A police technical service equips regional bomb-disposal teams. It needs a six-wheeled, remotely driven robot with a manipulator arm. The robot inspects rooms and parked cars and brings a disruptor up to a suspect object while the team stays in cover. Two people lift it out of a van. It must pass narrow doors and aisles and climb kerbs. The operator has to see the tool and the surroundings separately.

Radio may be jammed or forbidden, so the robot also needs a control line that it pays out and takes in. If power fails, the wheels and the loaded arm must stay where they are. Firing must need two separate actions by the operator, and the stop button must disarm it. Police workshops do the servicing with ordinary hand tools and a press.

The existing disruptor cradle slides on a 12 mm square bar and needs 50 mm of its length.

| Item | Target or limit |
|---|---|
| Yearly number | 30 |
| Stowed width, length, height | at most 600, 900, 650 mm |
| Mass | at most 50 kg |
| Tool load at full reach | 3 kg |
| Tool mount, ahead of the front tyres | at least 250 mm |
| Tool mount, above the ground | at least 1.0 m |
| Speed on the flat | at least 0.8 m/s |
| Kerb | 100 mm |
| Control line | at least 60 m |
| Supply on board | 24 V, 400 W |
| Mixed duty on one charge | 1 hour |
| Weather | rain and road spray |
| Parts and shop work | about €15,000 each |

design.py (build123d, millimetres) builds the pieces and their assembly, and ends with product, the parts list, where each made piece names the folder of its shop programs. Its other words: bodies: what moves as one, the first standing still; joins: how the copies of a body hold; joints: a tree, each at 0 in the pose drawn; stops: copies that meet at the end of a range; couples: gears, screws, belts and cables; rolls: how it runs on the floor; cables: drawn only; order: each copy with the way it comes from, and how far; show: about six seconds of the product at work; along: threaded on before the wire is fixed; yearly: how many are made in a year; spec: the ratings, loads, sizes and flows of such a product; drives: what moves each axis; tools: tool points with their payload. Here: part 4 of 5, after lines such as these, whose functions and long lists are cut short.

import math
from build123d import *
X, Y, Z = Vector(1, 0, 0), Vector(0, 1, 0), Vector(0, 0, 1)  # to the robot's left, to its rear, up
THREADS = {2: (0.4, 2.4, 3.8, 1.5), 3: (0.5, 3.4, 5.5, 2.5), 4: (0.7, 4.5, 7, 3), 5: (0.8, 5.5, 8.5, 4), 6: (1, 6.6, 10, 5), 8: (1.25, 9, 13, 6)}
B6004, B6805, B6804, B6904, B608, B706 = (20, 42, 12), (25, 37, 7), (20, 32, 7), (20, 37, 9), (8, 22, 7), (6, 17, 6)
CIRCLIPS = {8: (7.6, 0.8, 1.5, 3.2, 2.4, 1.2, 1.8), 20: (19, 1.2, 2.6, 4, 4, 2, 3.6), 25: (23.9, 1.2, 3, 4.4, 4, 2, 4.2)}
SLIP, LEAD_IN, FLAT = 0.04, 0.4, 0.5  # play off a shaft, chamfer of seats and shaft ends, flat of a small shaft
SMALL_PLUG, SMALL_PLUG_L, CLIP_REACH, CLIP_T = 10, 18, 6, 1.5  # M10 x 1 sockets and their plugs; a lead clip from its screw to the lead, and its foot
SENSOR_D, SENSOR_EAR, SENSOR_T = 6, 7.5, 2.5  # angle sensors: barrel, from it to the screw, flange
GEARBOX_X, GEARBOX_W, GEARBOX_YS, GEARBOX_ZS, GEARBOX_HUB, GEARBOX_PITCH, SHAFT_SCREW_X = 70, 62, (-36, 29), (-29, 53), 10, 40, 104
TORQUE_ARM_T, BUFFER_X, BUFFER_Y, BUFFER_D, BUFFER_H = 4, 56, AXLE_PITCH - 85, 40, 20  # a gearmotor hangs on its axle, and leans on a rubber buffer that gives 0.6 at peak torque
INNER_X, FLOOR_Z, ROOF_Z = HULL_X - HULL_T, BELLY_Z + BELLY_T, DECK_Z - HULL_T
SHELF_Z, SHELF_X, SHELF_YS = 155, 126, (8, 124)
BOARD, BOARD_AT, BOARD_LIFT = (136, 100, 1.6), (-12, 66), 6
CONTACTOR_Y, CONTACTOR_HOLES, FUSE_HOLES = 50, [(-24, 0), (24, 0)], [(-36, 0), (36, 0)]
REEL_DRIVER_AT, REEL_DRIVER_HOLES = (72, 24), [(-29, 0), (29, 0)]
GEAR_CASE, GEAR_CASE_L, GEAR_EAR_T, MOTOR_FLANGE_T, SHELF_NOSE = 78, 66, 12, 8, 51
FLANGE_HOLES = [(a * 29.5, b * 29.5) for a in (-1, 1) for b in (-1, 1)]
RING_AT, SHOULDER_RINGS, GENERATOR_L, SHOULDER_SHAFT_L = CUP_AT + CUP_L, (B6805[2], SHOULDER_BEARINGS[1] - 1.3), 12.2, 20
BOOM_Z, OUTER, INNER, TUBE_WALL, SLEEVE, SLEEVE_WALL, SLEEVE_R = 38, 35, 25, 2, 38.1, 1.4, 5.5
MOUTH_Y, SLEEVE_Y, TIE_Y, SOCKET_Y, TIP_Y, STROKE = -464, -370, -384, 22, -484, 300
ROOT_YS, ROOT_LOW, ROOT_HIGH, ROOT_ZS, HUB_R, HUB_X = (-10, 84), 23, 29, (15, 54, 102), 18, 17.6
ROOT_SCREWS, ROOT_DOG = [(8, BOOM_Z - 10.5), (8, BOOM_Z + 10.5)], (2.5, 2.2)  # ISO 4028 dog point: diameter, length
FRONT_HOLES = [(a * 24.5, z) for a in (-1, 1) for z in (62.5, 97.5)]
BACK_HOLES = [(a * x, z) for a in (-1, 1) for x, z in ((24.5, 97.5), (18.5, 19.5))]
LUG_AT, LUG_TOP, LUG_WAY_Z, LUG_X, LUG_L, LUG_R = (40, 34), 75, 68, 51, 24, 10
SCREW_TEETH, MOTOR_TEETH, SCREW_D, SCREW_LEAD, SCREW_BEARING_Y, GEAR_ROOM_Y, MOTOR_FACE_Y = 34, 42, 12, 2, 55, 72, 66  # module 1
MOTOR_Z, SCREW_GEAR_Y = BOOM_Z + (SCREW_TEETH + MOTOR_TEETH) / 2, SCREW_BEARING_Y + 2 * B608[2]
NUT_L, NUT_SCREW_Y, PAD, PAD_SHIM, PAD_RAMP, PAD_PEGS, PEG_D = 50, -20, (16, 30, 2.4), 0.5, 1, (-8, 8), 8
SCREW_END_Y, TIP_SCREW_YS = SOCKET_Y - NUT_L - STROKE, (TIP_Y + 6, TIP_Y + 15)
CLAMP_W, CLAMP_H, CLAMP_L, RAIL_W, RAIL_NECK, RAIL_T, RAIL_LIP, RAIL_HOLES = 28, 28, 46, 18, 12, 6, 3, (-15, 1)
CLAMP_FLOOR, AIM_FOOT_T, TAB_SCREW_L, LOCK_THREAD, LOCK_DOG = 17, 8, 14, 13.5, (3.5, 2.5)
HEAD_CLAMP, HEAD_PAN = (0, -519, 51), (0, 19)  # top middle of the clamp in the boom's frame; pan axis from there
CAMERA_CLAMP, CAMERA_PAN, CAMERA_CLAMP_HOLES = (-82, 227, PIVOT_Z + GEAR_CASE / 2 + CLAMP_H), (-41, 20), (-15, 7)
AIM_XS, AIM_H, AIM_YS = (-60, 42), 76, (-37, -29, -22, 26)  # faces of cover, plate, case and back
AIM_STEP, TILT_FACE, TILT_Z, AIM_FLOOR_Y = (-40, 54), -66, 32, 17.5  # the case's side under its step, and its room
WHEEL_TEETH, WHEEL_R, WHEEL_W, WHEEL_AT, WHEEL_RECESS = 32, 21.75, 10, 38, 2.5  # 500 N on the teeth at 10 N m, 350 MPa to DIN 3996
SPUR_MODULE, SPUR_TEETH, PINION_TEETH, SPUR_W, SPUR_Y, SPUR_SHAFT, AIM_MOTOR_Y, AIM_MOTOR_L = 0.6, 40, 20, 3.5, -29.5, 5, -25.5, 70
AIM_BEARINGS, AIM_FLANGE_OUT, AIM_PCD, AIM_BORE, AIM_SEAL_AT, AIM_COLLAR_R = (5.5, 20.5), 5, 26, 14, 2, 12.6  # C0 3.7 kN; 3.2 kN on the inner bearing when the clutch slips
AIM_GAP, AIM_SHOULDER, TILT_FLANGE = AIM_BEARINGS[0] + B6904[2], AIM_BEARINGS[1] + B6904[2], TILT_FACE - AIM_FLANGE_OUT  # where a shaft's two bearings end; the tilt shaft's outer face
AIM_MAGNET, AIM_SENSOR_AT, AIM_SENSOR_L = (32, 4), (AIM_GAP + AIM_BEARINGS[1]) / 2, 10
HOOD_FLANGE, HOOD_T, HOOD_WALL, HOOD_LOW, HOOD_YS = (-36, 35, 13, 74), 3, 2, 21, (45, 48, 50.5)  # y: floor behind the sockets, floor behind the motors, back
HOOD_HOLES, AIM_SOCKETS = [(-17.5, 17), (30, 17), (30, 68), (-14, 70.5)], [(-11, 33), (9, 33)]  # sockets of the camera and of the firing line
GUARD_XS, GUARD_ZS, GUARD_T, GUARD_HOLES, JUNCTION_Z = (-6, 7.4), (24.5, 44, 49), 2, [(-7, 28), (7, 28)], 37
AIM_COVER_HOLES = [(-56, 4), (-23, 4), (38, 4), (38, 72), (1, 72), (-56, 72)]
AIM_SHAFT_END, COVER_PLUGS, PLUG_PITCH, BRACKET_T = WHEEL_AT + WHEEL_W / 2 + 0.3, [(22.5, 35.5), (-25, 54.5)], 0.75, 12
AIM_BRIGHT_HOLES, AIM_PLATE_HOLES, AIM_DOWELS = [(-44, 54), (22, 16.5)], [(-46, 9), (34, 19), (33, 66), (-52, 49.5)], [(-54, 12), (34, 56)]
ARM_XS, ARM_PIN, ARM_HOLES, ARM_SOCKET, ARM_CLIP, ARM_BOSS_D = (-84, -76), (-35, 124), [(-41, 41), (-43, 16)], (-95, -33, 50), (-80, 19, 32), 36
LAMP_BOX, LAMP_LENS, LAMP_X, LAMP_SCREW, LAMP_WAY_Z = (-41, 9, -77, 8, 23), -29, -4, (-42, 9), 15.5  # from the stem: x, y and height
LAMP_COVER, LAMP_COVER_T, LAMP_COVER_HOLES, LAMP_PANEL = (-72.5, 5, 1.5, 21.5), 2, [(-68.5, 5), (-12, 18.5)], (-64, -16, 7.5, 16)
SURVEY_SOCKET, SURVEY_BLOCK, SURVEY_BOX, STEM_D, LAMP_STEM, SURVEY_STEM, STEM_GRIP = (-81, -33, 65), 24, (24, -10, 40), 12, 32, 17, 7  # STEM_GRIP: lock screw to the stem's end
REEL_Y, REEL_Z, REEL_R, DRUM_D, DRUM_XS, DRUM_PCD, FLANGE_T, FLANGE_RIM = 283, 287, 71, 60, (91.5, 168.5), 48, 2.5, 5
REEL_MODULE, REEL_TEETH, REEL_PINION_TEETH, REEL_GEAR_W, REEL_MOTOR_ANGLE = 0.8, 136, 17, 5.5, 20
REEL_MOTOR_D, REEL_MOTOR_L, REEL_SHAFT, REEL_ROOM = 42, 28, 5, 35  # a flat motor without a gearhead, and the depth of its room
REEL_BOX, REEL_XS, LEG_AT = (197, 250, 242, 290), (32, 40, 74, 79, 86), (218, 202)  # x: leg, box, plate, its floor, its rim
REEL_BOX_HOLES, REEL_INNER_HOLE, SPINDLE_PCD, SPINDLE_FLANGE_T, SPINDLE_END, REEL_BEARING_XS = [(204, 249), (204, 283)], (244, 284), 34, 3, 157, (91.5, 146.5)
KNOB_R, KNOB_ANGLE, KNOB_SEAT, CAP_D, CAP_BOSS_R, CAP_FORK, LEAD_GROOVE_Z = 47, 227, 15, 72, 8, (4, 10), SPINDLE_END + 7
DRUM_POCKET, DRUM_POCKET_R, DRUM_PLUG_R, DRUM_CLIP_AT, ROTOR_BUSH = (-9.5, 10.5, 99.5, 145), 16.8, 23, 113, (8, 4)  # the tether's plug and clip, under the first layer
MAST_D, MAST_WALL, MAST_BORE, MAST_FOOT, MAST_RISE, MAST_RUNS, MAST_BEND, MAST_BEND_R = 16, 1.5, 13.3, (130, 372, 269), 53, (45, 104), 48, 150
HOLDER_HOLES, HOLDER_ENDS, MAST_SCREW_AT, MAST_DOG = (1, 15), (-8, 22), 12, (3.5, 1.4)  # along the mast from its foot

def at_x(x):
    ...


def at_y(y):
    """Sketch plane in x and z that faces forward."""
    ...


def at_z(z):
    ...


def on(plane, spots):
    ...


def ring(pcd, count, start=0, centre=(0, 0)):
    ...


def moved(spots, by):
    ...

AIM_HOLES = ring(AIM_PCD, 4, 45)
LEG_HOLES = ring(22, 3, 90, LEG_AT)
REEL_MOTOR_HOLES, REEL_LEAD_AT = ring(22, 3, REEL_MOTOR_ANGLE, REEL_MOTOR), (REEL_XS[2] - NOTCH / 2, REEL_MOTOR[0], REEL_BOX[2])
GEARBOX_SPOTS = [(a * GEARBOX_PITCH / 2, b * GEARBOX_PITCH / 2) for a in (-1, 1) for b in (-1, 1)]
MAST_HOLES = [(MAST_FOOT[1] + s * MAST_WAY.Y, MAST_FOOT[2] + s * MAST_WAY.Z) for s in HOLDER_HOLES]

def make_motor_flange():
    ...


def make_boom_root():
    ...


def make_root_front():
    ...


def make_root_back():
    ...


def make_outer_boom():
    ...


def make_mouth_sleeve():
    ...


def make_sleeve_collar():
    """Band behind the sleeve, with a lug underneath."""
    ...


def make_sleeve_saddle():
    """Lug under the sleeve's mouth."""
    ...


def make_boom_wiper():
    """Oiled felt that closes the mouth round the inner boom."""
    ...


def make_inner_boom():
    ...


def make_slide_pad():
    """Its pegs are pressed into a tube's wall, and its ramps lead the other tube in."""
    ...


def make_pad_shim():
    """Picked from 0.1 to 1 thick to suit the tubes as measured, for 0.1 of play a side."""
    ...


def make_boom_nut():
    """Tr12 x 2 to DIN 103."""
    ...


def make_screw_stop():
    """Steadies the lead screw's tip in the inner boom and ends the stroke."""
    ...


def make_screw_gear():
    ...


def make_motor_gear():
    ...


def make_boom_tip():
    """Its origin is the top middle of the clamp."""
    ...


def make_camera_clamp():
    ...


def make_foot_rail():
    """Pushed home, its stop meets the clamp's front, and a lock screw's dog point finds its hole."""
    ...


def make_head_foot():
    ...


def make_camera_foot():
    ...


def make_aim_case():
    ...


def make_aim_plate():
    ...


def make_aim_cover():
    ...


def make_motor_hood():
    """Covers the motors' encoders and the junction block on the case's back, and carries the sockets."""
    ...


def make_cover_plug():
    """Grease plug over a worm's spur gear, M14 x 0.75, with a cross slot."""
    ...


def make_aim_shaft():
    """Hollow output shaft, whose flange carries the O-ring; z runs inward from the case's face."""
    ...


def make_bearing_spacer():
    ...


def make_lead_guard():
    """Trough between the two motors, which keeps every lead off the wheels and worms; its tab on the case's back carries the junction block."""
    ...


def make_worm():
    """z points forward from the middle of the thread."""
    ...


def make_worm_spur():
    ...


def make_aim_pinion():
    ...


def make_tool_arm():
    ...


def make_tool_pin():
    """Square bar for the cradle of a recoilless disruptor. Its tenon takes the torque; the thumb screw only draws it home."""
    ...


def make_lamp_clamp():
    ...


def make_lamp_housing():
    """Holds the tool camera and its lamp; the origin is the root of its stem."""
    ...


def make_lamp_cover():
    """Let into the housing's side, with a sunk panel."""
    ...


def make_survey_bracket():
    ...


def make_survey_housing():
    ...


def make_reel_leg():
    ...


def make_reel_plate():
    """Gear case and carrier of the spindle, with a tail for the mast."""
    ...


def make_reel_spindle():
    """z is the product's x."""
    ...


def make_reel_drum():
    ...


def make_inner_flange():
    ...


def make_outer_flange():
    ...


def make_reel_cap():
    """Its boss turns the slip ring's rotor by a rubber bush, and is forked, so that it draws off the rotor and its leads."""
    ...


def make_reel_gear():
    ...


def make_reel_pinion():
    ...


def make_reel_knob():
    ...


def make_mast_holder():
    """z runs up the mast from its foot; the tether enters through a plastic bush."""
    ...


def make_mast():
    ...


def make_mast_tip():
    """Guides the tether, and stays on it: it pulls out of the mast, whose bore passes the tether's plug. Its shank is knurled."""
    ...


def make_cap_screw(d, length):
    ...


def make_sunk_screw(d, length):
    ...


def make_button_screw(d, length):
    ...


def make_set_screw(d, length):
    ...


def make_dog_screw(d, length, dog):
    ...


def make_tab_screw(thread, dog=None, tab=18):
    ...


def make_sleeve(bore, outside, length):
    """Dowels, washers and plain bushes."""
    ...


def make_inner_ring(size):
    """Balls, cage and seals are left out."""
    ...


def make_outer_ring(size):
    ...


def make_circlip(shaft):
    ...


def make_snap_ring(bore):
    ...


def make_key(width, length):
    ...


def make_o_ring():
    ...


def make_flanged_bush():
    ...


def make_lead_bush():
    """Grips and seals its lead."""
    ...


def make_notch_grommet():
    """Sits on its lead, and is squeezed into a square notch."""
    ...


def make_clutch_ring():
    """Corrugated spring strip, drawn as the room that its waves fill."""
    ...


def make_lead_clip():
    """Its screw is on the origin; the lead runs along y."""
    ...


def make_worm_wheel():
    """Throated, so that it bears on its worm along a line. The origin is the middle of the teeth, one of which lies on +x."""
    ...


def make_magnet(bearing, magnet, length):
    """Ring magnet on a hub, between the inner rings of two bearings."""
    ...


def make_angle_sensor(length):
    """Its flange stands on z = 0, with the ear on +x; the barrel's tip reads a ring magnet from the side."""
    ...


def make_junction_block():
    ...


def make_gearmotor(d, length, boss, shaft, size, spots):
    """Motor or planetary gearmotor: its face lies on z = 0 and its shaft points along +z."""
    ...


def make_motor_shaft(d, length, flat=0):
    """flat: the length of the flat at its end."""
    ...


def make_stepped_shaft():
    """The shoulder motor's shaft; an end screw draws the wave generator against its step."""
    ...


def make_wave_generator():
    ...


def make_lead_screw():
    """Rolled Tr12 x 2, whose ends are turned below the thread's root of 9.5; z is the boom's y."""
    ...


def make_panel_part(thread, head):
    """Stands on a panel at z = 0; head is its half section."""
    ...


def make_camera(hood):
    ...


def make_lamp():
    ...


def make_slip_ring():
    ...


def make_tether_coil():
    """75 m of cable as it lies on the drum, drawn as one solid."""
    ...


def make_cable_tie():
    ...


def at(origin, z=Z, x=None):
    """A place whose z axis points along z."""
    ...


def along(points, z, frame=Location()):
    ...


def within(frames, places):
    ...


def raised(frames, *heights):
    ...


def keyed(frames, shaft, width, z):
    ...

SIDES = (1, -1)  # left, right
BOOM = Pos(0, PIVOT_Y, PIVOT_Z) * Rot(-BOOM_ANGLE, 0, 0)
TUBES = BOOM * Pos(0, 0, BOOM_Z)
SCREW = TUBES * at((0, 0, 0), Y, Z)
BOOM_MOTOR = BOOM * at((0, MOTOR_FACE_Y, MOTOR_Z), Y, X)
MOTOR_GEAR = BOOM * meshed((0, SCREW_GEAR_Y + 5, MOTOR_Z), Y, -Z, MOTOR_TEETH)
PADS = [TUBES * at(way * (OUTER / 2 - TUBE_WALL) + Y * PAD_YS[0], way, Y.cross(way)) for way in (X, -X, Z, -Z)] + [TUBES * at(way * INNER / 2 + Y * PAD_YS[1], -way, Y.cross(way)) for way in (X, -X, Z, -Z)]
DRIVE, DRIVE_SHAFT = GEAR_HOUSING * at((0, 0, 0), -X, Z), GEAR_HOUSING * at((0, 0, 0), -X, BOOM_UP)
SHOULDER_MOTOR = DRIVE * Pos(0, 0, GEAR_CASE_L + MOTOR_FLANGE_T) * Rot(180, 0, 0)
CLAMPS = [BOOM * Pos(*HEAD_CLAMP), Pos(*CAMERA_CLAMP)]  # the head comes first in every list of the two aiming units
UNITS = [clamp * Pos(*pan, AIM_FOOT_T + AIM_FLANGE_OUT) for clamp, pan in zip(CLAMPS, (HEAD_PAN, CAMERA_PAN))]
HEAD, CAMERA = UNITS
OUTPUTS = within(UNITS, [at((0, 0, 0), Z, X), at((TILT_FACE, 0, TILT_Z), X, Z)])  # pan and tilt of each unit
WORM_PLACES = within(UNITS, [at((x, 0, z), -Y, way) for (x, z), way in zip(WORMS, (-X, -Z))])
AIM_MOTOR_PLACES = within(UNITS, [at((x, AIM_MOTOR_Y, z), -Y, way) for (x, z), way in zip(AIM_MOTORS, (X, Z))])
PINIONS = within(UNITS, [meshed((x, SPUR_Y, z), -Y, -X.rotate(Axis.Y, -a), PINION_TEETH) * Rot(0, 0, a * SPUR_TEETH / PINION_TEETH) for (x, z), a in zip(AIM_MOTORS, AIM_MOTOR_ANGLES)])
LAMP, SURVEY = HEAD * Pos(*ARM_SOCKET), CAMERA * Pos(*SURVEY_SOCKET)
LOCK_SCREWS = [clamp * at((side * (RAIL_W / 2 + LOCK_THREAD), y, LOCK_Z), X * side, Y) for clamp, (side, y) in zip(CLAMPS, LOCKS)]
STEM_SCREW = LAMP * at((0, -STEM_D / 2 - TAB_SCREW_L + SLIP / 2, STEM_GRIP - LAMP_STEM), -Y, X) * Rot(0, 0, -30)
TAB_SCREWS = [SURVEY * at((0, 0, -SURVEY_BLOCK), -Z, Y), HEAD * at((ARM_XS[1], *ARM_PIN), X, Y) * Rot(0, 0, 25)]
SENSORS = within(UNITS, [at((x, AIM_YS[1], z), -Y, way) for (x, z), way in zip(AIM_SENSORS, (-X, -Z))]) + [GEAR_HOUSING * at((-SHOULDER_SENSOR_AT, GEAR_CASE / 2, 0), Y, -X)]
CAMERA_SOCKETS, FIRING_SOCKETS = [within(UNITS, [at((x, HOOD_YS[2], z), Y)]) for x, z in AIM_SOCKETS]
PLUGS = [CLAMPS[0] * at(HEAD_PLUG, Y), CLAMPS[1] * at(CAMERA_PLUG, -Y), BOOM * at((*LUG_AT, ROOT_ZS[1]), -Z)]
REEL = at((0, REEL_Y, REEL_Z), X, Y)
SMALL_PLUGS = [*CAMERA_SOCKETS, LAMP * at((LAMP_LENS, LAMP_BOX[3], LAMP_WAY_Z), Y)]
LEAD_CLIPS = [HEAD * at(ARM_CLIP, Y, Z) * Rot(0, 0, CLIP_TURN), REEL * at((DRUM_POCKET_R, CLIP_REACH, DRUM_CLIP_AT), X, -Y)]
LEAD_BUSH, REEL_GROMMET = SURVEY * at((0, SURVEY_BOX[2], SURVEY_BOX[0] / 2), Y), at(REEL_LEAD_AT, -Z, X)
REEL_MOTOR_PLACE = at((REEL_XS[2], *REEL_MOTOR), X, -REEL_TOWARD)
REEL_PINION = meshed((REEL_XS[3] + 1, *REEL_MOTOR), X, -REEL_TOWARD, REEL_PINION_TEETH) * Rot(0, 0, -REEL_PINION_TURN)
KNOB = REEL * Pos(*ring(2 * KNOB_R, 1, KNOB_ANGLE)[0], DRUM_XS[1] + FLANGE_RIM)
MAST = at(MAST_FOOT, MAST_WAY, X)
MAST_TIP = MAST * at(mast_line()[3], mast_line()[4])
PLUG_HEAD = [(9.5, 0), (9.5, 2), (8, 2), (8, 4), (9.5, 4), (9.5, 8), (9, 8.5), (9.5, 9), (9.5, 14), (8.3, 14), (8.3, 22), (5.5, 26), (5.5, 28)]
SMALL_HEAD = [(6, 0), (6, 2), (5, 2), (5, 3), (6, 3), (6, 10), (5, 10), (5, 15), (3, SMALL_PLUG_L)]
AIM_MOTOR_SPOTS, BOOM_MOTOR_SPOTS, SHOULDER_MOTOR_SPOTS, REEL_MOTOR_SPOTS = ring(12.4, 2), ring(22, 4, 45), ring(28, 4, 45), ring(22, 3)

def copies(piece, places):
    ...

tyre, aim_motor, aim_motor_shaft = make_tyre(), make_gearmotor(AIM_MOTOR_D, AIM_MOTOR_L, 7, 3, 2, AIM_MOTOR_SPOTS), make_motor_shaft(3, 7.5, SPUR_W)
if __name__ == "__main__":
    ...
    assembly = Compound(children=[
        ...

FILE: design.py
        DRIVE * Pos(0, 0, RING_AT) * make_wave_generator(),  # Wave generator-1
        DRIVE * at((10.5 - FLAT, 0, RING_AT + 9.8), X) * make_set_screw(3, 6),  # Generator screw-1
        DRIVE * Pos(0, 0, RING_AT - 2) * make_sleeve(5.3, 15, 2),  # End washer-1

        DRIVE * at((0, 0, RING_AT - 2), -Z) * make_button_screw(5, 10),  # End screw-1
        DRIVE * Pos(0, 0, GEAR_CASE_L) * make_motor_flange(),  # Motor flange-1
        *copies(make_cap_screw(4, 10), along(on(at_z(GEAR_CASE_L + MOTOR_FLANGE_T - 4), FLANGE_HOLES), Z, DRIVE)),  # Flange screw
        SHOULDER_MOTOR * make_gearmotor(38, 82, 18, 10, 3, SHOULDER_MOTOR_SPOTS),  # Shoulder motor-1
        SHOULDER_MOTOR * make_stepped_shaft(),  # Shoulder motor shaft-1
        *copies(make_sunk_screw(3, 10), along(on(at_z(MOTOR_FLANGE_T - 2.5), SHOULDER_MOTOR_SPOTS), Z, SHOULDER_MOTOR)),  # Shoulder motor screw

        BOOM * make_boom_root(),  # Boom root-1
        BOOM * Pos(0, ROOT_YS[0], 0) * make_root_front(),  # Root front-1
        BOOM * Pos(0, ROOT_YS[1], 0) * make_root_back(),  # Root back-1
        *copies(make_sunk_screw(3, 8), along(on(at_y(ROOT_YS[0] - 3), FRONT_HOLES), -Y, BOOM)),  # Front screw
        *copies(make_sunk_screw(3, 10), along(on(at_y(ROOT_YS[1] + 4), BACK_HOLES), Y, BOOM)),  # Back screw
        BOOM * at((-ROOT_HIGH, LUG_AT[1], LUG_WAY_Z), -X) * make_set_screw(8, 6),  # Root plug-1
        TUBES * make_outer_boom(),  # Outer boom-1
        *copies(make_dog_screw(4, 8, ROOT_DOG), [BOOM * at(p, X * side) for side in SIDES for p in on(at_x(side * (OUTER / 2 + 8 - ROOT_DOG[1])), ROOT_SCREWS)]),  # Root screw
        TUBES * make_mouth_sleeve(),  # Mouth sleeve-1
        TUBES * make_sleeve_collar(),  # Sleeve collar-1
        TUBES * make_sleeve_saddle(),  # Sleeve saddle-1
        TUBES * at((0, MOUTH_Y, 0), Y, X) * make_boom_wiper(),  # Boom wiper-1
        TUBES * Pos(0, TIE_Y, 0) * make_cable_tie(),  # Cable tie-1
        TUBES * make_inner_boom(),  # Inner boom-1
        *copies(make_slide_pad(), PADS),  # Slide pad
        *copies(make_pad_shim(), PADS),  # Pad shim
        TUBES * make_boom_nut(),  # Boom nut-1
        *copies(make_button_screw(4, 6), [TUBES * at((side * INNER / 2, NUT_SCREW_Y, 0), X * side) for side in SIDES]),  # Tube screw
        *copies(make_button_screw(4, 8), [TUBES * at((side * INNER / 2, y, 0), X * side) for side in SIDES for y in TIP_SCREW_YS]),  # Tip screw
        SCREW * make_lead_screw(),  # Lead screw-1
        SCREW * Pos(0, 0, SCREW_END_Y - 6) * make_screw_stop(),  # Screw stop-1
        *copies(make_circlip(B608[0]), raised([SCREW], SCREW_END_Y - 6.85, SCREW_GEAR_Y + 12.05)),  # Screw circlip
        *copies(make_outer_ring(B608), raised([SCREW], SCREW_BEARING_Y, SCREW_BEARING_Y + B608[2])),  # Screw bearing outer
        *copies(make_inner_ring(B608), raised([SCREW], SCREW_BEARING_Y, SCREW_BEARING_Y + B608[2])),  # Screw bearing inner
        SCREW * Pos(0, 0, SCREW_GEAR_Y + 0.05) * make_snap_ring(B608[1]),  # Screw snap ring-1
        keyed([SCREW], B608[0], 2, SCREW_GEAR_Y + 7)[0] * make_key(2, 8),  # Screw key-1
        SCREW * Pos(0, 0, SCREW_GEAR_Y) * make_screw_gear(),  # Screw gear-1
        MOTOR_GEAR * make_motor_gear(),  # Motor gear-1
        BOOM_MOTOR * make_gearmotor(28, 68, 14, 6, 3, BOOM_MOTOR_SPOTS),  # Boom motor-1
        MOTOR_GEAR * Pos(0, 0, MOTOR_FACE_Y - SCREW_GEAR_Y - 5) * make_motor_shaft(6, 15, 7),  # Boom motor shaft-1
        *copies(make_sunk_screw(3, 10), along(on(at_z(GEAR_ROOM_Y - MOTOR_FACE_Y), BOOM_MOTOR_SPOTS), Z, BOOM_MOTOR)),  # Boom motor screw
        CLAMPS[0] * make_boom_tip(),  # Boom tip-1
        CLAMPS[1] * make_camera_clamp(),  # Camera clamp-1
        *copies(make_cap_screw(4, 12), along([(0, y, -CLAMP_FLOOR - 5) for y in CAMERA_CLAMP_HOLES], Z, CLAMPS[1])),  # Clamp screw
        CLAMPS[0] * make_head_foot(),  # Head foot-1
        CLAMPS[0] * at((-18, HEAD_PAN[1], AIM_FOOT_T / 2), -X) * make_set_screw(5, 6),  # Foot plug-1
        CLAMPS[1] * make_camera_foot(),  # Camera foot-1
        *copies(make_foot_rail(), CLAMPS),  # Foot rail
        *copies(make_sunk_screw(4, 16), within(CLAMPS, along([(0, y, -RAIL_LIP - RAIL_T) for y in RAIL_HOLES], -Z))),  # Rail screw
        *copies(make_sunk_screw(4, 12), within(UNITS, along(on(at_z(-AIM_FOOT_T - AIM_FLANGE_OUT), AIM_HOLES), -Z))),  # Pan screw
        *copies(make_tab_screw(LOCK_THREAD, LOCK_DOG), LOCK_SCREWS),  # Lock screw
        *copies(make_tab_screw(TAB_SCREW_L), TAB_SCREWS),  # Tab screw
        STEM_SCREW * make_tab_screw(TAB_SCREW_L, tab=22),  # Stem screw-1
        *copies(make_panel_part((16, 8), PLUG_HEAD), PLUGS),  # Round plug
        *copies(make_panel_part((SMALL_PLUG, 6), SMALL_HEAD), SMALL_PLUGS),  # Small plug
        FIRING_SOCKETS[0] * make_panel_part((SMALL_PLUG, 6), SMALL_HEAD[:5] + [(6, 11, 1)]),  # Firing socket-1
        *copies(make_lead_clip(), LEAD_CLIPS),  # Lead clip
        *copies(make_button_screw(3, 6), raised(LEAD_CLIPS, CLIP_T)),  # Clip screw

        *copies(make_aim_case(), UNITS),  # Aim case
        *copies(make_aim_plate(), UNITS),  # Aim plate
        *copies(make_aim_cover(), UNITS),  # Aim cover
        *copies(make_motor_hood(), UNITS),  # Motor hood
        *copies(make_button_screw(3, 8), within(UNITS, along(on(at_y(AIM_YS[3] + HOOD_T), HOOD_HOLES), Y))),  # Hood screw
        *copies(make_sleeve(0, 3, 10), within(UNITS, along(on(at_y(AIM_YS[2] + 4.5), AIM_DOWELS), -Y))),  # Aim dowel
        *copies(make_sunk_screw(3, 12), within(UNITS, along(on(at_y(AIM_YS[1]), AIM_PLATE_HOLES), -Y))),  # Plate screw
        *copies(make_cap_screw(3, 10), within(UNITS, along(on(at_y(AIM_YS[0] + 3.2), AIM_COVER_HOLES), -Y))),  # Cover screw
        *copies(make_sunk_screw(5, 14), within(UNITS, along(on(at_y(AIM_YS[0]), AIM_BRIGHT_HOLES), -Y))),  # Bright screw
        *copies(make_cover_plug(), within(UNITS, [at(p, -Y, X) * Rot(0, 0, 30) for p in on(at_y(AIM_YS[0]), COVER_PLUGS)])),  # Cover plug
        *copies(make_aim_shaft(), OUTPUTS),  # Aim shaft
        *copies(make_o_ring(), raised(OUTPUTS, AIM_SEAL_AT)),  # Aim seal
        *copies(make_snap_ring(B6904[1]), raised(OUTPUTS, AIM_BEARINGS[0] - 1.25)),  # Aim snap ring
        *copies(make_outer_ring(B6904), raised(OUTPUTS, *AIM_BEARINGS)),  # Aim bearing outer
        *copies(make_inner_ring(B6904), raised(OUTPUTS, *AIM_BEARINGS)),  # Aim bearing inner
        *copies(make_bearing_spacer(), raised(OUTPUTS, AIM_GAP)),  # Bearing spacer
        *copies(make_magnet(B6904, AIM_MAGNET, AIM_BEARINGS[1] - AIM_GAP), raised(OUTPUTS, AIM_GAP)),  # Aim magnet
        *copies(make_angle_sensor(AIM_SENSOR_L), SENSORS[:4]),  # Aim sensor
        *copies(make_button_screw(3, 8), within(SENSORS, [Pos(SENSOR_EAR, 0, SENSOR_T)])),  # Sensor screw
        *copies(make_clutch_ring(), raised(OUTPUTS, AIM_SHOULDER)),  # Clutch ring
        *copies(make_worm_wheel(), raised(OUTPUTS, WHEEL_AT)),  # Worm wheel
        *copies(make_circlip(B6904[0]), within(OUTPUTS, [Pos(0, 0, WHEEL_AT + WHEEL_W / 2 - WHEEL_RECESS + 0.05) * Rot(0, 0, 90)])),  # Aim circlip
        *copies(make_worm(), WORM_PLACES),  # Worm
        *copies(make_outer_ring(B706), raised(WORM_PLACES, -AIM_FLOOR_Y - B706[2], -AIM_YS[2])),  # Worm bearing outer
        *copies(make_inner_ring(B706), raised(WORM_PLACES, -AIM_FLOOR_Y - B706[2], -AIM_YS[2])),  # Worm bearing inner
        *copies(make_worm_spur(), raised(WORM_PLACES, -SPUR_Y)),  # Worm spur
        *copies(make_aim_pinion(), PINIONS),  # Aim pinion
        *copies(aim_motor, AIM_MOTOR_PLACES[:2]),  # Head motor
        *copies(aim_motor_shaft, raised(PINIONS[:2], SPUR_Y - AIM_MOTOR_Y)),  # Head motor shaft
        *copies(aim_motor, AIM_MOTOR_PLACES[2:]),  # Camera motor
        *copies(aim_motor_shaft, raised(PINIONS[2:], SPUR_Y - AIM_MOTOR_Y)),  # Camera motor shaft
        *copies(make_sunk_screw(2, 6), within(AIM_MOTOR_PLACES, along(on(at_z(AIM_MOTOR_Y - AIM_YS[1]), AIM_MOTOR_SPOTS), Z))),  # Aim motor screw
        *copies(make_cap_screw(4, 12), within(UNITS, along(on(at_x(TILT_FLANGE - 8), moved(AIM_HOLES, (0, TILT_Z))), -X))),  # Tilt screw
        *copies(make_lead_guard(), UNITS),  # Lead guard
        *copies(make_button_screw(3, 6), within(UNITS, along(on(at_y(AIM_YS[3] + GUARD_T), GUARD_HOLES), Y))),  # Guard screw
        *copies(make_junction_block(), within(UNITS, [at((0, AIM_YS[3] + GUARD_T, JUNCTION_Z), Y, X)])),  # Junction block
        LEAD_BUSH * make_lead_bush(),  # Lead bush-1
        HEAD * make_tool_arm(),  # Tool arm-1
        HEAD * at((ARM_XS[0], *ARM_PIN), -X, Y) * make_tool_pin(),  # Tool pin-1
        HEAD * make_lamp_clamp(),  # Lamp clamp-1
        *copies(make_sunk_screw(3, 12), along(on(at_x(ARM_XS[1]), ARM_HOLES), X, HEAD)),  # Arm screw
        LAMP * make_lamp_housing(),  # Lamp housing-1
        LAMP * Pos(LAMP_BOX[1], 0, 0) * make_lamp_cover(),  # Lamp cover-1
        *copies(make_sunk_screw(2, 6), along(on(at_x(LAMP_BOX[1]), LAMP_COVER_HOLES), X, LAMP)),  # Lamp cover screw
        LAMP * at((LAMP_LENS, LAMP_BOX[2], LAMP_BOX[4] / 2), -Y) * make_camera(9),  # Tool camera-1
        LAMP * at((LAMP_X, LAMP_BOX[2], LAMP_BOX[4] / 2), -Y, X) * make_lamp(),  # Lamp-1
        LAMP * at((LAMP_LENS + 9.5 + 30, *LAMP_SCREW), X) * make_button_screw(6, 30),  # Camera screw-1
        CAMERA * make_survey_bracket(),  # Survey bracket-1
        SURVEY * make_survey_housing(),  # Survey housing-1
        SURVEY * at((0, SURVEY_BOX[1], SURVEY_BOX[0] / 2), -Y) * make_camera(20),  # Survey camera-1

        Location() * make_reel_leg(),  # Reel leg-1
        *copies(make_sunk_screw(5, 20), along(on(at_x(REEL_XS[1]), LEG_HOLES), X)),  # Leg screw
        Location() * make_reel_plate(),  # Reel plate-1
        *copies(make_cap_screw(4, 45), along(on(at_x(REEL_XS[0] + 5), REEL_BOX_HOLES), -X)),  # Reel box screw
        at((REEL_XS[3], *REEL_INNER_HOLE), X) * make_sunk_screw(4, 12),  # Reel plate screw-1
        REEL_MOTOR_PLACE * make_gearmotor(REEL_MOTOR_D, REEL_MOTOR_L, 12, REEL_SHAFT, 3, REEL_MOTOR_SPOTS),  # Reel motor-1
        REEL_GROMMET * make_notch_grommet(),  # Reel grommet-1
        REEL_PINION * Pos(0, 0, REEL_XS[2] - REEL_XS[3] - 1) * make_motor_shaft(REEL_SHAFT, 11.5, REEL_GEAR_W),  # Reel motor shaft-1
        *copies(make_sunk_screw(3, 10), along(on(at_x(REEL_XS[3]), REEL_MOTOR_HOLES), X)),  # Reel motor screw
        REEL_PINION * make_reel_pinion(),  # Reel pinion-1
        REEL * make_reel_spindle(),  # Reel spindle-1
        *copies(make_cap_screw(4, 8), along(on(at_z(REEL_XS[2] - SPINDLE_FLANGE_T), ring(SPINDLE_PCD, 3, 90)), -Z, REEL)),  # Spindle screw
        *copies(make_outer_ring(B6804), raised([REEL], *REEL_BEARING_XS)),  # Reel bearing outer
        *copies(make_inner_ring(B6804), raised([REEL], *REEL_BEARING_XS)),  # Reel bearing inner
        REEL * Pos(0, 0, REEL_BEARING_XS[1] + B6804[2] + 0.05) * make_circlip(B6804[0]),  # Reel circlip-1
        REEL * Pos(0, 0, SPINDLE_END) * make_slip_ring(),  # Slip ring-1
        REEL * Pos(0, 0, SPINDLE_END - 2) * make_motor_shaft(5, 7),  # Slip ring rotor-1
        REEL * Pos(0, 0, SPINDLE_END + 1) * make_sleeve(4.9, ROTOR_BUSH[0] + 0.1, ROTOR_BUSH[1]),  # Rotor bush-1
        REEL * make_reel_drum(),  # Reel drum-1
        REEL * Pos(0, 0, DRUM_XS[0]) * Rot(0, 0, 100) * Rot(180, 0, 0) * make_inner_flange(),  # Inner flange-1
        REEL * Pos(0, 0, DRUM_XS[1]) * make_outer_flange(),  # Outer flange-1
        REEL * Pos(0, 0, REEL_XS[3] + 1) * make_reel_gear(),  # Reel gear-1
        *copies(make_sunk_screw(4, 20), along(on(at_z(REEL_XS[3] + 1), ring(DRUM_PCD, 3, 50)), -Z, REEL)),  # Reel gear screw
        REEL * Pos(0, 0, DRUM_XS[1] + FLANGE_T) * make_reel_cap(),  # Reel cap-1
        *copies(make_sunk_screw(4, 12), along(on(at_z(DRUM_XS[1] + FLANGE_T + 3.5), ring(DRUM_PCD, 3, 50)), Z, REEL)),  # Reel cap screw
        KNOB * make_reel_knob(),  # Reel knob-1
        KNOB * Pos(0, 0, KNOB_SEAT) * make_cap_screw(5, 20),  # Knob screw-1
        REEL * make_tether_coil(),  # Tether coil-1
        MAST * make_mast_holder(),  # Mast holder-1
        *copies(make_cap_screw(5, 20), along(on(at_x(REEL_XS[2]), MAST_HOLES), -X)),  # Holder screw
        MAST * at((0, 0, HOLDER_ENDS[0]), -Z) * make_flanged_bush(),  # Mast bush-1
        MAST * make_mast(),  # Mast-1
        MAST * at((0, MAST_D / 2 + 6 - MAST_DOG[1], MAST_SCREW_AT), Y) * make_dog_screw(5, 6, MAST_DOG),  # Mast screw-1
        MAST_TIP * make_mast_tip(),  # Mast tip-1
    ])


# ---------------------------------------------------------------- the product
ORANGE, BLACK = "#e8801c paint", "black paint"
SHEET, BAR, TUBE = "aluminium 5052-H32", "aluminium 6061-T6", "aluminium 6063-T6"


def made(material, finish, *names, **more):
    return {name: {"folder": name.lower().replace(" ", "_"), "material": material, "finish": finish, **more} for name in names}


def bought(what, *names, **more):
    return {name: {"bought": what, **more} for name in names}


def unit(what, material, finish, grams, name, **more):
    return {name: {"bought": what, "material": material, "finish": finish, "grams": grams, **more}}


def thread(male, d, pitch, start, end):
    return {"male": male, "d": d, "pitch": pitch, "from": list(start), "to": list(end)}


def stud(d, pitch, length):
    return [thread(True, d, pitch, (0, 0, 0), (0, 0, -length))]


def sockets(size, spots, start, end):
    return [thread(False, size, THREADS[size][0], (*spot, start), (*spot, end)) for spot in spots]


def bearing(size, name):
    return bought("BEARING " + size, name + " outer", name + " inner")


def circlip(shaft, name):
    floor, t = CIRCLIPS[shaft][:2]
    grams = {8: 0.24, 20: 1.3, 25: 1.8}[shaft]
    return unit(f"shaft circlip DIN 471 {shaft} x {t}, groove {floor} x {t + 0.1:g}", "spring steel", "blackened spring steel", grams, name, **({"flexible": True} if t < 1 else {}))


def key(width, length, *names):
    return bought(f"parallel key DIN6885 A {width} x {width} x {length}, steel C45", *names, material="steel C45", finish="steel", grams=round(0.0075 * width * width * length, 1))


def gearmotor(what, grams, size, spots, name, **shaft):
    return {**unit(what, "steel", "grey steel", grams[0], name, threads=sockets(size, spots, 0, -2 * size)), **unit(what, "steel", "steel", grams[1], name + " shaft", **shaft)}


def small(what, finish, grams, name, length=6):
    """Screws into an M10 x 1 hole."""
    return unit(what, "aluminium", finish, grams, name, threads=stud(SMALL_PLUG, 1, length))


TRACTION = "right-angle hypoid gear motor 24 V 150 W, 30 to 1, 100 rpm, 12 N m, hollow shaft 20, with spring brake and encoder"
STRAIN_WAVE = "strain wave reducer, cup component set 20, high torque, 160 to 1, 52 N m"
WORM_BEARING = "angular contact ball bearing 706 AC, 6 x 17 x 6, 25 degrees, C0 0.9 kN"
AIM_BEARING = "deep groove ball bearing 6904, 20 x 37 x 9, C0 3.7 kN"
GEARBOX_THREADS = [thread(False, 6, 1, (side * GEARBOX_W / 2, *spot), (side * (GEARBOX_W / 2 - 12), *spot)) for side in SIDES for spot in GEARBOX_SPOTS]
PIECES = {
    **made(SHEET, BLACK, "Hull top", "Belly", "Horn cheek", "Coaming", "Deck pad", "Shoe pad", "Horn cover", "Lid"),
    **made(SHEET, "aluminium", "Lid strip", "Left torque arm", "Right torque arm", "Battery tray", "Electronics shelf"),
    **made("stainless steel 304", "stainless steel", "Lid hook", "Battery strap", "Cup washer", "Pad shim"),
    **made("foam", "black foam", "Lid gasket", "Battery pad"), **made("felt", "grey felt", "Boom wiper"), **made("PA12", "white plastic", "Lead guard"),
    **made("brass C360", "#b9ae94 nickel", "Horn seat"),
    **made(BAR, BLACK, "Axle housing", "Rim"),
    **made("steel C45", "steel", "Stub axle", "Drive axle", "Screw gear", "Worm spur", "Reel pinion"), **made("case-hardening steel 16MnCr5", "steel", "Worm"),
    **made("acetal (POM)", "white plastic", "Chain shoe", "Slide pad", "Screw stop", "Reel gear", "Reel knob", "Mast tip"),
    **made("FR4", "green", "Control board"),
    **made(BAR, ORANGE, "Pedestal foot", "Near cheek", "Far cheek", "Pedestal web", "Gear housing", "Motor flange", "Boom root", "Root front", "Root back", "Boom tip", "Camera clamp", "Head foot",
           "Camera foot", "Aim case", "Aim plate", "Aim cover", "Tool arm", "Lamp clamp", "Lamp housing", "Survey bracket", "Survey housing", "Reel leg", "Reel plate", "Inner flange", "Outer flange",
           "Reel cap", "Mast holder", "Motor hood", "Sleeve collar", "Sleeve saddle", "Lamp cover"),
    **made(BAR, "#d2701a paint", "Cover plug", threads=[thread(True, 14, PLUG_PITCH, (0, 0, 0), (0, 0, -3.5))]),
    **made(TUBE, ORANGE, "Outer boom", "Mouth sleeve"),
    **made(TUBE, "aluminium", "Inner boom"),
    **made(BAR, "aluminium", "Bearing spacer", "Reel drum", "Sprocket spacer"),
    **made("alloy steel 42CrMo4", "steel", "Shoulder shaft"),
    **made("stainless steel 303", "stainless steel", "Aim shaft", "Foot rail", "Tool pin", "Reel spindle"),
    **made("phosphor bronze", "bronze", "Aim pinion", "Motor gear"),
    **made("phosphor bronze", "bronze", "Boom nut", threads=[thread(False, SCREW_D, SCREW_LEAD, (0, SOCKET_Y, 0), (0, SOCKET_Y - 22, 0))]),
    **made("stainless steel 304", "#b5a68a paint", "Mast"),

    **bought("ISO4762 M3x10", "Cover screw", finish=ORANGE), **bought("ISO4762 M3x12", "Ring screw"), **bought("ISO4762 M4x8", "Spindle screw"), **bought("ISO4762 M4x10", "Flange screw"),
    **bought("ISO4762 M4x12", "Clamp screw", "Tilt screw"), **bought("ISO4762 M4x45", "Reel box screw"), **bought("ISO4762 M5x12", "Cup screw"), **bought("ISO4762 M5x20", "Knob screw", "Holder screw"),
    **bought("ISO4762 M6x20", "Housing screw", "Ear screw"), **bought("ISO4762 M8x16", "Wheel screw", finish="blackened steel"),
    **bought("ISO4017 M5x40", "Shoe screw"), **bought("ISO4017 M8x20", "Foot bolt"), **bought("CLINCH M4", "Strap nut"), **bought("CLINCH M6", "Housing nut"),
    **bought("ISO10642 M2x6", "Aim motor screw"), **bought("ISO10642 M2x6", "Lamp cover screw", finish=ORANGE), **bought("ISO10642 M3x8", "Front screw", finish=ORANGE),
    **bought("ISO10642 M3x10", "Shoulder motor screw", "Back screw", "Boom motor screw", "Reel motor screw"),
    **bought("ISO10642 M3x12", "Seat screw", "Plate screw"), **bought("ISO10642 M3x12", "Arm screw", finish=ORANGE), **bought("ISO10642 M4x12", "Pan screw", "Reel cap screw", "Reel plate screw"),
    **bought("ISO10642 M4x16", "Rail screw"), **bought("ISO10642 M4x20", "Reel gear screw"), **bought("ISO10642 M5x14", "Bright screw", finish="stainless steel"), **bought("ISO10642 M5x20", "Leg screw"),
    **bought("ISO7380 M3x6", "Horn screw", "Latch screw", "Board screw", "Module screw", "Guard screw", "Clip screw"), **bought("ISO7380 M3x8", "Sensor screw", "Hood screw"),
    **bought("ISO7380 M8x10", "Buffer screw"), **bought("ISO7380 M4x6", "Tube screw"), **bought("ISO7380 M4x8", "Tip screw", "Fuse screw", "Floor screw"),
    **bought("ISO7380 M4x10", "Shelf screw", "Strap screw"), **bought("ISO7380 M5x6", "Seat stud"), **bought("ISO7380 M5x10", "End screw"), **bought("ISO7380 M6x12", "Gearbox screw"), **bought("ISO7380 M6x30", "Camera screw", finish="stainless steel"),
    **bought("ISO4026 M3x6", "Generator screw"), **bought("ISO4026 M5x6", "Shaft screw", "Foot plug"), **bought("ISO4026 M8x6", "Root plug"),
    **bought("RIVET 3x3.5", "Skirt rivet"), **bought("RIVET 3x4", "Hook rivet"), **bought("ISO2338 5x16", "Housing dowel"), **bought("ISO2338 3x10", "Aim dowel"), **bought("ORING 34x1.5", "Aim seal"),
    **bearing("6004", "Axle bearing"), **bearing("6805", "Shoulder bearing"), **bearing("608", "Screw bearing"), **bearing("6804", "Reel bearing"),
    **unit(WORM_BEARING, "bearing steel", "bright steel", 4.5, "Worm bearing outer"), **unit(WORM_BEARING, "bearing steel", "bright steel", 1.5, "Worm bearing inner"),
    **unit(AIM_BEARING, "bearing steel", "bright steel", 26, "Aim bearing outer"), **unit(AIM_BEARING, "bearing steel", "bright steel", 11, "Aim bearing inner"),
    **unit("throated worm wheel, module 1.25, 32 teeth, for one right-hand start, bore 20 with a recess 22 x 10, CuAl10Fe5Ni5", "bronze", "bronze", 72, "Worm wheel"),
    **unit("tolerance ring 20 x 22 x 10, waves inward, as a torque limiter of 18 N m", "stainless spring steel 301", "stainless steel", 2.2, "Clutch ring"),
    **circlip(20, "Axle circlip"), **circlip(20, "Sprocket circlip"), **circlip(25, "Shoulder circlip"), **circlip(8, "Screw circlip"), **circlip(20, "Aim circlip"), **circlip(20, "Reel circlip"),
    **unit("bore circlip without lugs SB 22 x 1.2", "spring steel", "blackened spring steel", 1, "Screw snap ring", flexible=True),
    **unit("bore circlip without lugs SB 37 x 1.2", "spring steel", "blackened spring steel", 1.8, "Aim snap ring", flexible=True),
    **unit("bore circlip without lugs SB 37 x 1.2", "spring steel", "blackened spring steel", 1.8, "Shoulder snap ring", flexible=True),
    **key(6, 14, "Wheel key"), **key(6, 20, "Sprocket key", "Drive key"), **key(6, 32, "Shoulder key"), **key(2, 8, "Screw key"),
    **unit("set screw with dog point, ISO 4028, 4 x 8", "steel", "zinc steel", 0.5, "Root screw", threads=stud(4, 0.7, 8 - ROOT_DOG[1])),
    **unit("set screw with dog point, ISO 4028, 5 x 6", "steel", "zinc steel", 0.6, "Mast screw", threads=stud(5, 0.8, 6 - MAST_DOG[1])),
    **unit("thick washer DIN 7349 M5", "steel", "zinc steel", 2.4, "End washer"), **unit("large washer DIN 9021 M5", "steel", "zinc steel", 1.5, "Shoe washer"), **unit("large washer DIN 9021 M8", "steel", "blackened steel", 6, "Wheel washer"),

    **unit("eye thumb screw M8 x 20", "steel", "#6f6a62 steel", 55, "Eye screw", threads=stud(8, 1.25, 20)),
    **unit("flat-tab thumb screw M5 x 14", "stainless steel", "stainless steel", 10, "Tab screw", threads=stud(5, 0.8, TAB_SCREW_L)),
    **unit("flat-tab thumb screw M5 x 14, large tab", "stainless steel", "stainless steel", 13, "Stem screw", threads=stud(5, 0.8, TAB_SCREW_L)),
    **unit("flat-tab thumb screw M5 x 16 with dog point", "stainless steel", "stainless steel", 10, "Lock screw", threads=stud(5, 0.8, LOCK_THREAD)),
    **unit("hexagon spacer M4 x 92, tapped both ends", "aluminium", "aluminium", 10, "Shelf pillar", threads=sockets(4, [(0, 0)], 0, 10) + sockets(4, [(0, 0)], SHELF_Z - FLOOR_Z, SHELF_Z - FLOOR_Z - 10)),
    **unit("hexagon standoff M3 x 6, male and female", "brass", "brass", 1.2, "Board standoff", threads=stud(3, 0.5, 5) + sockets(3, [(0, 0)], BOARD_LIFT, 1)),
    **unit("rotary shaft seal 25 x 42 x 7, type A, nbr", "rubber", "black rubber", 13, "Axle seal"),
    **bought("flanged plain bush 12 x 14 x 9, flange 20, plastic", "Shoulder bush", "Mast bush", material="acetal", finish="grey plastic", grams=0.8),
    **unit("chevron tyre 190 x 112, foam-filled, left hand", "rubber NR", "#2b2d30 rubber", 750, "Left tyre"),
    **unit("chevron tyre 190 x 112, foam-filled, right hand", "rubber NR", "#2b2d30 rubber", 750, "Right tyre"),
    **unit("sprocket 06B-1, 16 teeth, bore 20, keyway 6", "steel C45", "steel", 165, "Sprocket"),
    **unit("double sprocket for two 06B-1 chains, 16 teeth, bore 20, keyway 6", "steel C45", "steel", 190, "Double sprocket"),
    **unit("roller chain 06B-1, simplex, 64 pitches", "steel", "grey steel", 250, "Chain"),
    **unit("rubber buffer 40 x 20 between steel plates tapped M8, 400 N/mm, 1200 N", "steel", "black rubber", 78, "Torque buffer", threads=sockets(8, [(0, 0)], 0, 8) + sockets(8, [(0, 0)], BUFFER_H, BUFFER_H - 8)),
    **unit(TRACTION, "aluminium", "grey paint", 2300, "Traction motor", threads=GEARBOX_THREADS),
    **unit(TRACTION, "steel", "steel", 260, "Traction shaft", threads=[thread(False, 5, 0.8, (-16, 0, SHAFT_SCREW_X - GEARBOX_X), (-10, 0, SHAFT_SCREW_X - GEARBOX_X))]),
    **gearmotor("planetary gear motor 38 mm, 24 V 25 W, 220 rpm, 0.9 N m, with spring brake and encoder", (400, 10), 3, SHOULDER_MOTOR_SPOTS, "Shoulder motor",
                threads=sockets(5, [(0, 0)], SHOULDER_SHAFT_L, SHOULDER_SHAFT_L - 9)),
    **gearmotor("planetary gear motor 28 mm, 24 V 25 W, 610 rpm, 0.34 N m, with encoder", (210, 5.2), 3, BOOM_MOTOR_SPOTS, "Boom motor"),
    **gearmotor("planetary gear motor 16 x 70, 24 V 16 W, 160 rpm, 0.45 N m, with encoder", (75, 0.6), 2, AIM_MOTOR_SPOTS, "Head motor"),
    **gearmotor("planetary gear motor 16 x 70, 24 V 16 W, 320 rpm, 0.22 N m, with encoder", (75, 0.6), 2, AIM_MOTOR_SPOTS, "Camera motor"),
    **gearmotor("flat brushless motor 42 x 28, housed, 24 V 30 W, 1920 rpm, 0.11 N m, with Hall sensors", (160, 2.3), 3, REEL_MOTOR_SPOTS, "Reel motor"),
    **unit(STRAIN_WAVE, "cast iron", "grey steel", 130, "Circular spline"), **unit(STRAIN_WAVE, "alloy steel", "bright steel", 56, "Flexspline"),
    **unit(STRAIN_WAVE, "bearing steel", "bright steel", 84, "Wave generator", threads=[thread(False, 3, 0.5, (4.5, 0, 9.8), (10.5, 0, 9.8))]),
    **unit("rolled lead screw Tr12 x 2 x 420, ends turned to 8", "steel C45", "steel", 295, "Lead screw", threads=[thread(True, SCREW_D, SCREW_LEAD, (0, 0, SCREW_END_Y), (0, 0, SCREW_BEARING_Y))]),
    **unit("sealed lead-acid battery 12 V 12 Ah", "ABS", "dark grey plastic", 3700, "Battery"),
    **unit("two-pole contactor, 24 V coil, 50 A", "PA6", "black plastic", 130, "Contactor", threads=sockets(4, CONTACTOR_HOLES, 0, 6)),
    **unit("three-way fuse block with blade fuses of 40 A, 15 A and 10 A", "PA6", "black plastic", 55, "Fuse block", threads=sockets(4, FUSE_HOLES, 0, 6)),
    **unit("dual motor driver 24 V, 2 x 20 A, with brake outputs and encoder inputs", "aluminium", "#27508c paint", 110, "Traction driver"),
    **unit("brushless motor driver 24 V, 3 A, with torque input and Hall outputs", "aluminium", "#27508c paint", 45, "Reel driver", threads=sockets(4, REEL_DRIVER_HOLES, 0, 6)),
    **unit("radio modem with video transmitter, 12 V 4 W", "aluminium", "aluminium", 90, "Radio"),
    **unit("emergency stop head 22 mm, twist release", "PC", "red plastic", 25, "Stop button", threads=stud(22, 1.5, 12)),
    **unit("emergency stop contact block 2 NC, 24 V 6 A", "PA6", "black plastic", 30, "Stop contacts", threads=[thread(False, 22, 1.5, (0, 0, 0), (0, 0, 10))]),
    **unit("isolator switch knob 16 mm", "PA6", "black plastic", 12, "Isolator knob", threads=stud(16, 1, 12)),
    **unit("isolator switch contact block, two poles, 24 V 50 A", "PA6", "grey plastic", 60, "Isolator contacts", threads=[thread(False, 16, 1, (0, 0, 0), (0, 0, 10))]),
    **unit("arming key switch 16 mm, 24 V 2 A, key free only when safe", "zinc", "nickel", 30, "Arming switch", threads=stud(16, 1, 24)),
    **unit("round charging socket 16 mm, 2 pins, 7 A, with cap", "zinc", "nickel", 14, "Charging socket", threads=stud(16, 1, 12)),
    **unit("membrane breather plug M16 x 1, open to gas and shut to water", "PA6", "black plastic", 4, "Breather", threads=stud(16, 1, 8)),
    **unit("square panel nut M16 x 1", "brass", "nickel", 6, "Socket nut", threads=[thread(False, 16, 1, (0, 0, 0), (0, 0, 4))]),
    **unit("sealed round socket M16 x 1 with its keyed plug, 19 pins, 3 A", "aluminium", "#a9ad9c paint", 28, "Round plug", threads=stud(16, 1, 8)),
    **unit("sealed round socket M22 x 1 with its keyed elbow plug, 55 pins, 3 A", "aluminium", "#8f9884 paint", 70, "Arm plug", threads=stud(22, 1, 9)),
    **small("sealed round socket M10 x 1 with its plug, key A, 8 pins, 3 A", "nickel", 8, "Small plug"), **small("sealed firing socket M10 x 1 with its cap, 2 pins, 5 A", "nickel", 6, "Firing socket"),
    **small("sealed round socket M10 x 1 with its plug, key B, 8 pins, 3 A", "nickel", 8, "Shoulder plug"), **small("sealed round socket M10 x 1 with its plug, key C, 3 pins, 3 A", "nickel", 8, "Sensor plug"),
    **small("sealed round socket M10 x 1 with its plug, key D, 9 pins, 3 A", "nickel", 8, "Reel plug"), **small("sealed round socket M10 x 1 with its keyed push-pull plug, 10 across, 4 pins, 2 A", "nickel", 6, "Tether plug"),
    **small("blank plug M10 x 1 with its seal", "aluminium", 2, "Blank plug", 4), **unit("junction block with four keyed plugs, pitch 1, 1 A", "PA6", "white plastic", 2, "Junction block"),
    **unit("absolute magnetic angle sensor, 5 V, analogue, potted, barrel 6 x 10", "PA6", "black plastic", 2, "Aim sensor"),
    **unit("absolute magnetic angle sensor, 5 V, analogue, potted, barrel 6 x 19.5", "PA6", "black plastic", 2.5, "Shoulder sensor"),
    **unit("two-pole ring magnet 32 x 4 on a hub, bore 20", "steel", "nickel", 16, "Aim magnet"), **unit("two-pole ring magnet 33.5 x 4 on a hub, bore 25", "steel", "nickel", 14, "Shoulder magnet"),
    **unit("whip aerial 433 MHz, M10 x 1", "rubber", "black plastic", 35, "Whip aerial", threads=stud(10, 1, 9)),
    **unit("knuckle aerial 1.2 GHz, M10 x 1 with swivel nut", "rubber", "#2a2522 plastic", 15, "Video aerial", threads=stud(10, 1, 9)),
    **unit("over-centre draw latch with adjustable eye, 300 N", "stainless steel", "stainless steel", 35, "Latch"),
    **unit("bullet camera 19 mm, 12 V 1.2 W, short hood", "aluminium", BLACK, 35, "Tool camera"),
    **unit("bullet camera 19 mm, 12 V 1.2 W, long hood", "aluminium", BLACK, 45, "Survey camera"),
    **unit("lamp module, eight LEDs, 12 V 0.8 W", "PC", "#b4b0b8 plastic", 3, "Lamp"),
    **unit("capsule slip ring 12.5 mm, six ways, 2 A", "PC", "black plastic", 8, "Slip ring"), **unit("capsule slip ring 12.5 mm, six ways, 2 A", "PC", "black plastic", 1, "Slip ring rotor"),
    **unit("tether cable 3 mm, 75 m", "TPU", "#17191d plastic", 900, "Tether coil"),
    **unit("silicone grommet bush for a 3 mm lead, 5.5 x 3", "rubber", "black rubber", 0.1, "Lead bush"), **unit("silicone sleeve 4.9 x 8.1 x 4", "rubber", "black rubber", 0.2, "Rotor bush"),
    **unit("silicone grommet for a 3 mm lead in a notch 6 x 6", "rubber", "black rubber", 0.2, "Reel grommet"), **unit("P-clip for a 3 mm lead", "PA6", "black plastic", 0.2, "Lead clip"),
    **unit("cable tie 3.6 x 200", "PA6", "white plastic", 1, "Cable tie", flexible=True),
}


def every(name, count):
    return [f"{name}-{k + 1}" for k in range(count)]


def nth(k, *names, each=1):
    """The copies that belong to the k-th axle, unit or shaft."""
    return [f"{name}-{k * each + i + 1}" for name in names for i in range(each)]


def one(*names):
    return nth(0, *names)


def xyz(vector):
    return [round(v, 4) for v in Vector(vector)]


def spot(place, *point):
    return (place * Pos(*point)).position


def way_of(place, way=Z):
    return spot(place, *way) - place.position


# Bodies and joins
WHEELS = [f"{side} {place} wheel" for side in ("left", "right") for place in ("front", "middle", "rear")]
AXLE_COPIES = ["Stub axle-1", "Stub axle-2", "Drive axle-1", "Stub axle-3", "Stub axle-4", "Drive axle-2"]
SPROCKET_COPIES = ["Sprocket-1", "Double sprocket-1", "Sprocket-2", "Sprocket-3", "Double sprocket-2", "Sprocket-4"]
TYRE_COPIES = every("Left tyre", 3) + every("Right tyre", 3)
AIMS = ["head pan", "head tilt", "camera pan", "camera tilt"]
AIM_BODIES = ["head case", "head case", "camera case", "camera case"]


def aim_motor_parts(k):
    """The motor of the k-th aiming axis, and its shaft."""
    name = ("Head motor", "Camera motor")[k // 2]
    return nth(k % 2, name, name + " shaft")


def aim_output(k):
    return nth(k, "Aim shaft", "Aim seal", "Clutch ring", "Worm wheel", "Aim circlip", "Aim magnet") + nth(k, "Aim bearing inner", each=2)


def aim_case(u):
    return (nth(u, "Aim case", "Aim plate", "Aim cover", "Motor hood", "Lead guard", "Junction block", "Small plug") + [("Firing socket-1", "Blank plug-3")[u]]
            + nth(u, "Aim dowel", "Bright screw", "Cover plug", "Aim snap ring", "Bearing spacer", "Aim sensor", "Sensor screw", "Guard screw", each=2)
            + nth(u, "Aim bearing outer", "Worm bearing outer", "Aim motor screw", "Plate screw", "Hood screw", each=4) + nth(u, "Cover screw", each=6) + [aim_motor_parts(k)[0] for k in (2 * u, 2 * u + 1)])


BODIES = {
    "hull": one("Hull top", "Belly"),
    **{wheel: [AXLE_COPIES[k], SPROCKET_COPIES[k], TYRE_COPIES[k], *nth(k, "Axle bearing inner", each=2), *nth(k, "Axle circlip", "Wheel key", "Sprocket key", "Sprocket spacer", "Rim", "Wheel washer", "Wheel screw"),
               *(nth(k // 3, "Drive key", "Traction shaft", "Shaft screw") if k % 3 == 2 else nth(k - k // 3, "Sprocket circlip"))] for k, wheel in enumerate(WHEELS)},
    "boom": one("Boom root", "Root front", "Root back", "Outer boom", "Mouth sleeve", "Cable tie", "Screw snap ring", "Boom motor", "Shoulder shaft", "Shoulder circlip", "Shoulder key", "Flexspline", "Cup washer")
    + one("Root plug", "Sleeve collar", "Sleeve saddle", "Boom wiper", "Shoulder magnet")
    + nth(0, "Front screw", "Back screw", "Root screw", "Slide pad", "Pad shim", "Boom motor screw", each=4) + nth(0, "Screw bearing outer", "Shoulder bearing inner", each=2) + every("Cup screw", 8) + ["Round plug-3"],
    "shoulder rotor": one("Wave generator", "Generator screw", "End washer", "End screw", "Shoulder motor shaft"),
    "lead screw": one("Lead screw", "Screw stop", "Screw key", "Screw gear") + nth(0, "Screw circlip", "Screw bearing inner", each=2),
    "boom rotor": one("Boom motor shaft", "Motor gear"),
    "slide": one("Inner boom", "Boom nut", "Boom tip", "Head foot", "Foot plug", "Foot rail", "Lock screw", "Round plug") + nth(1, "Slide pad", "Pad shim", each=4) + nth(0, "Tube screw", "Rail screw", each=2)
    + nth(0, "Tip screw", "Pan screw", each=4) + aim_output(0),
    "head case": aim_case(0),
    "tool arm": aim_output(1) + one("Tool arm", "Tool pin", "Lamp clamp", "Lamp housing", "Lamp cover", "Tool camera", "Lamp", "Camera screw", "Stem screw", "Lead clip", "Clip screw")
    + every("Tilt screw", 4) + nth(0, "Arm screw", "Lamp cover screw", each=2) + ["Tab screw-2", "Small plug-3"],
    "camera case": aim_case(1),
    "survey camera": aim_output(3) + one("Survey bracket", "Survey housing", "Survey camera", "Tab screw", "Lead bush") + nth(1, "Tilt screw", each=4),
    **{aim + " worm": nth(k, "Worm", "Worm spur") + nth(k, "Worm bearing inner", each=2) for k, aim in enumerate(AIMS)},
    **{aim + " rotor": aim_motor_parts(k)[1:] + nth(k, "Aim pinion") for k, aim in enumerate(AIMS)},
    "reel": one("Reel drum", "Inner flange", "Outer flange", "Reel gear", "Reel cap", "Reel knob", "Knob screw", "Tether coil", "Slip ring rotor", "Rotor bush") + nth(0, "Reel gear screw", "Reel cap screw", each=3)
    + every("Reel bearing outer", 2) + nth(1, "Lead clip", "Clip screw") + ["Tether plug-2"],
    "reel rotor": one("Reel motor shaft", "Reel pinion"),
}


def joined(how, first, *others):
    return [[first, other, how] for other in others]


# Each "snap" is a circlip that pliers set in its groove
# Screws take thread locker; flat joints between covers, cases and housings, the plugs of drillings, and all screws and rivets that go through the hull or the lid, take sealant. Neither is drawn or listed
JOINS = [
    *joined("weld", "Hull top-1", "Belly-1", "Deck pad-1", *every("Shoe pad", 4), *nth(0, "Horn cheek", "Coaming", each=2)), *joined("weld", "Belly-1", *every("Horn cheek", 2)),
    *joined("weld", "Pedestal foot-1", *one("Near cheek", "Far cheek"), *every("Pedestal web", 2)),
    *[join for name in every("Pedestal web", 2) for join in joined("weld", name, *one("Near cheek", "Far cheek"))],
    *[[AXLE_COPIES[k], f"Sprocket circlip-{n + 1}", "snap"] for n, k in enumerate((0, 1, 3, 4))],
    *joined("press", "Hull top-1", *every("Housing nut", 24)), *joined("press", "Belly-1", *every("Strap nut", 2)), *joined("glue", "Lid-1", "Lid gasket-1"), *joined("glue", "Battery strap-1", "Battery pad-1"),
    *[join for k in range(6) for join in joined("press", f"Axle housing-{k + 1}", *nth(k, "Axle bearing outer", each=2), *nth(k, "Axle seal"))
      + joined("press", AXLE_COPIES[k], *nth(k, "Axle bearing inner", each=2)) + joined("snap", AXLE_COPIES[k], *nth(k, "Axle circlip")) + joined("glue", f"Rim-{k + 1}", TYRE_COPIES[k])],
    *joined("press", "Near cheek-1", "Shoulder bush-1"), *joined("press", "Gear housing-1", *nth(0, "Housing dowel", "Shoulder bearing outer", each=2)),
    *joined("press", "Shoulder shaft-1", *every("Shoulder bearing inner", 2)), *joined("press", "Boom root-1", *every("Screw bearing outer", 2)), *joined("press", "Lead screw-1", *every("Screw bearing inner", 2)),
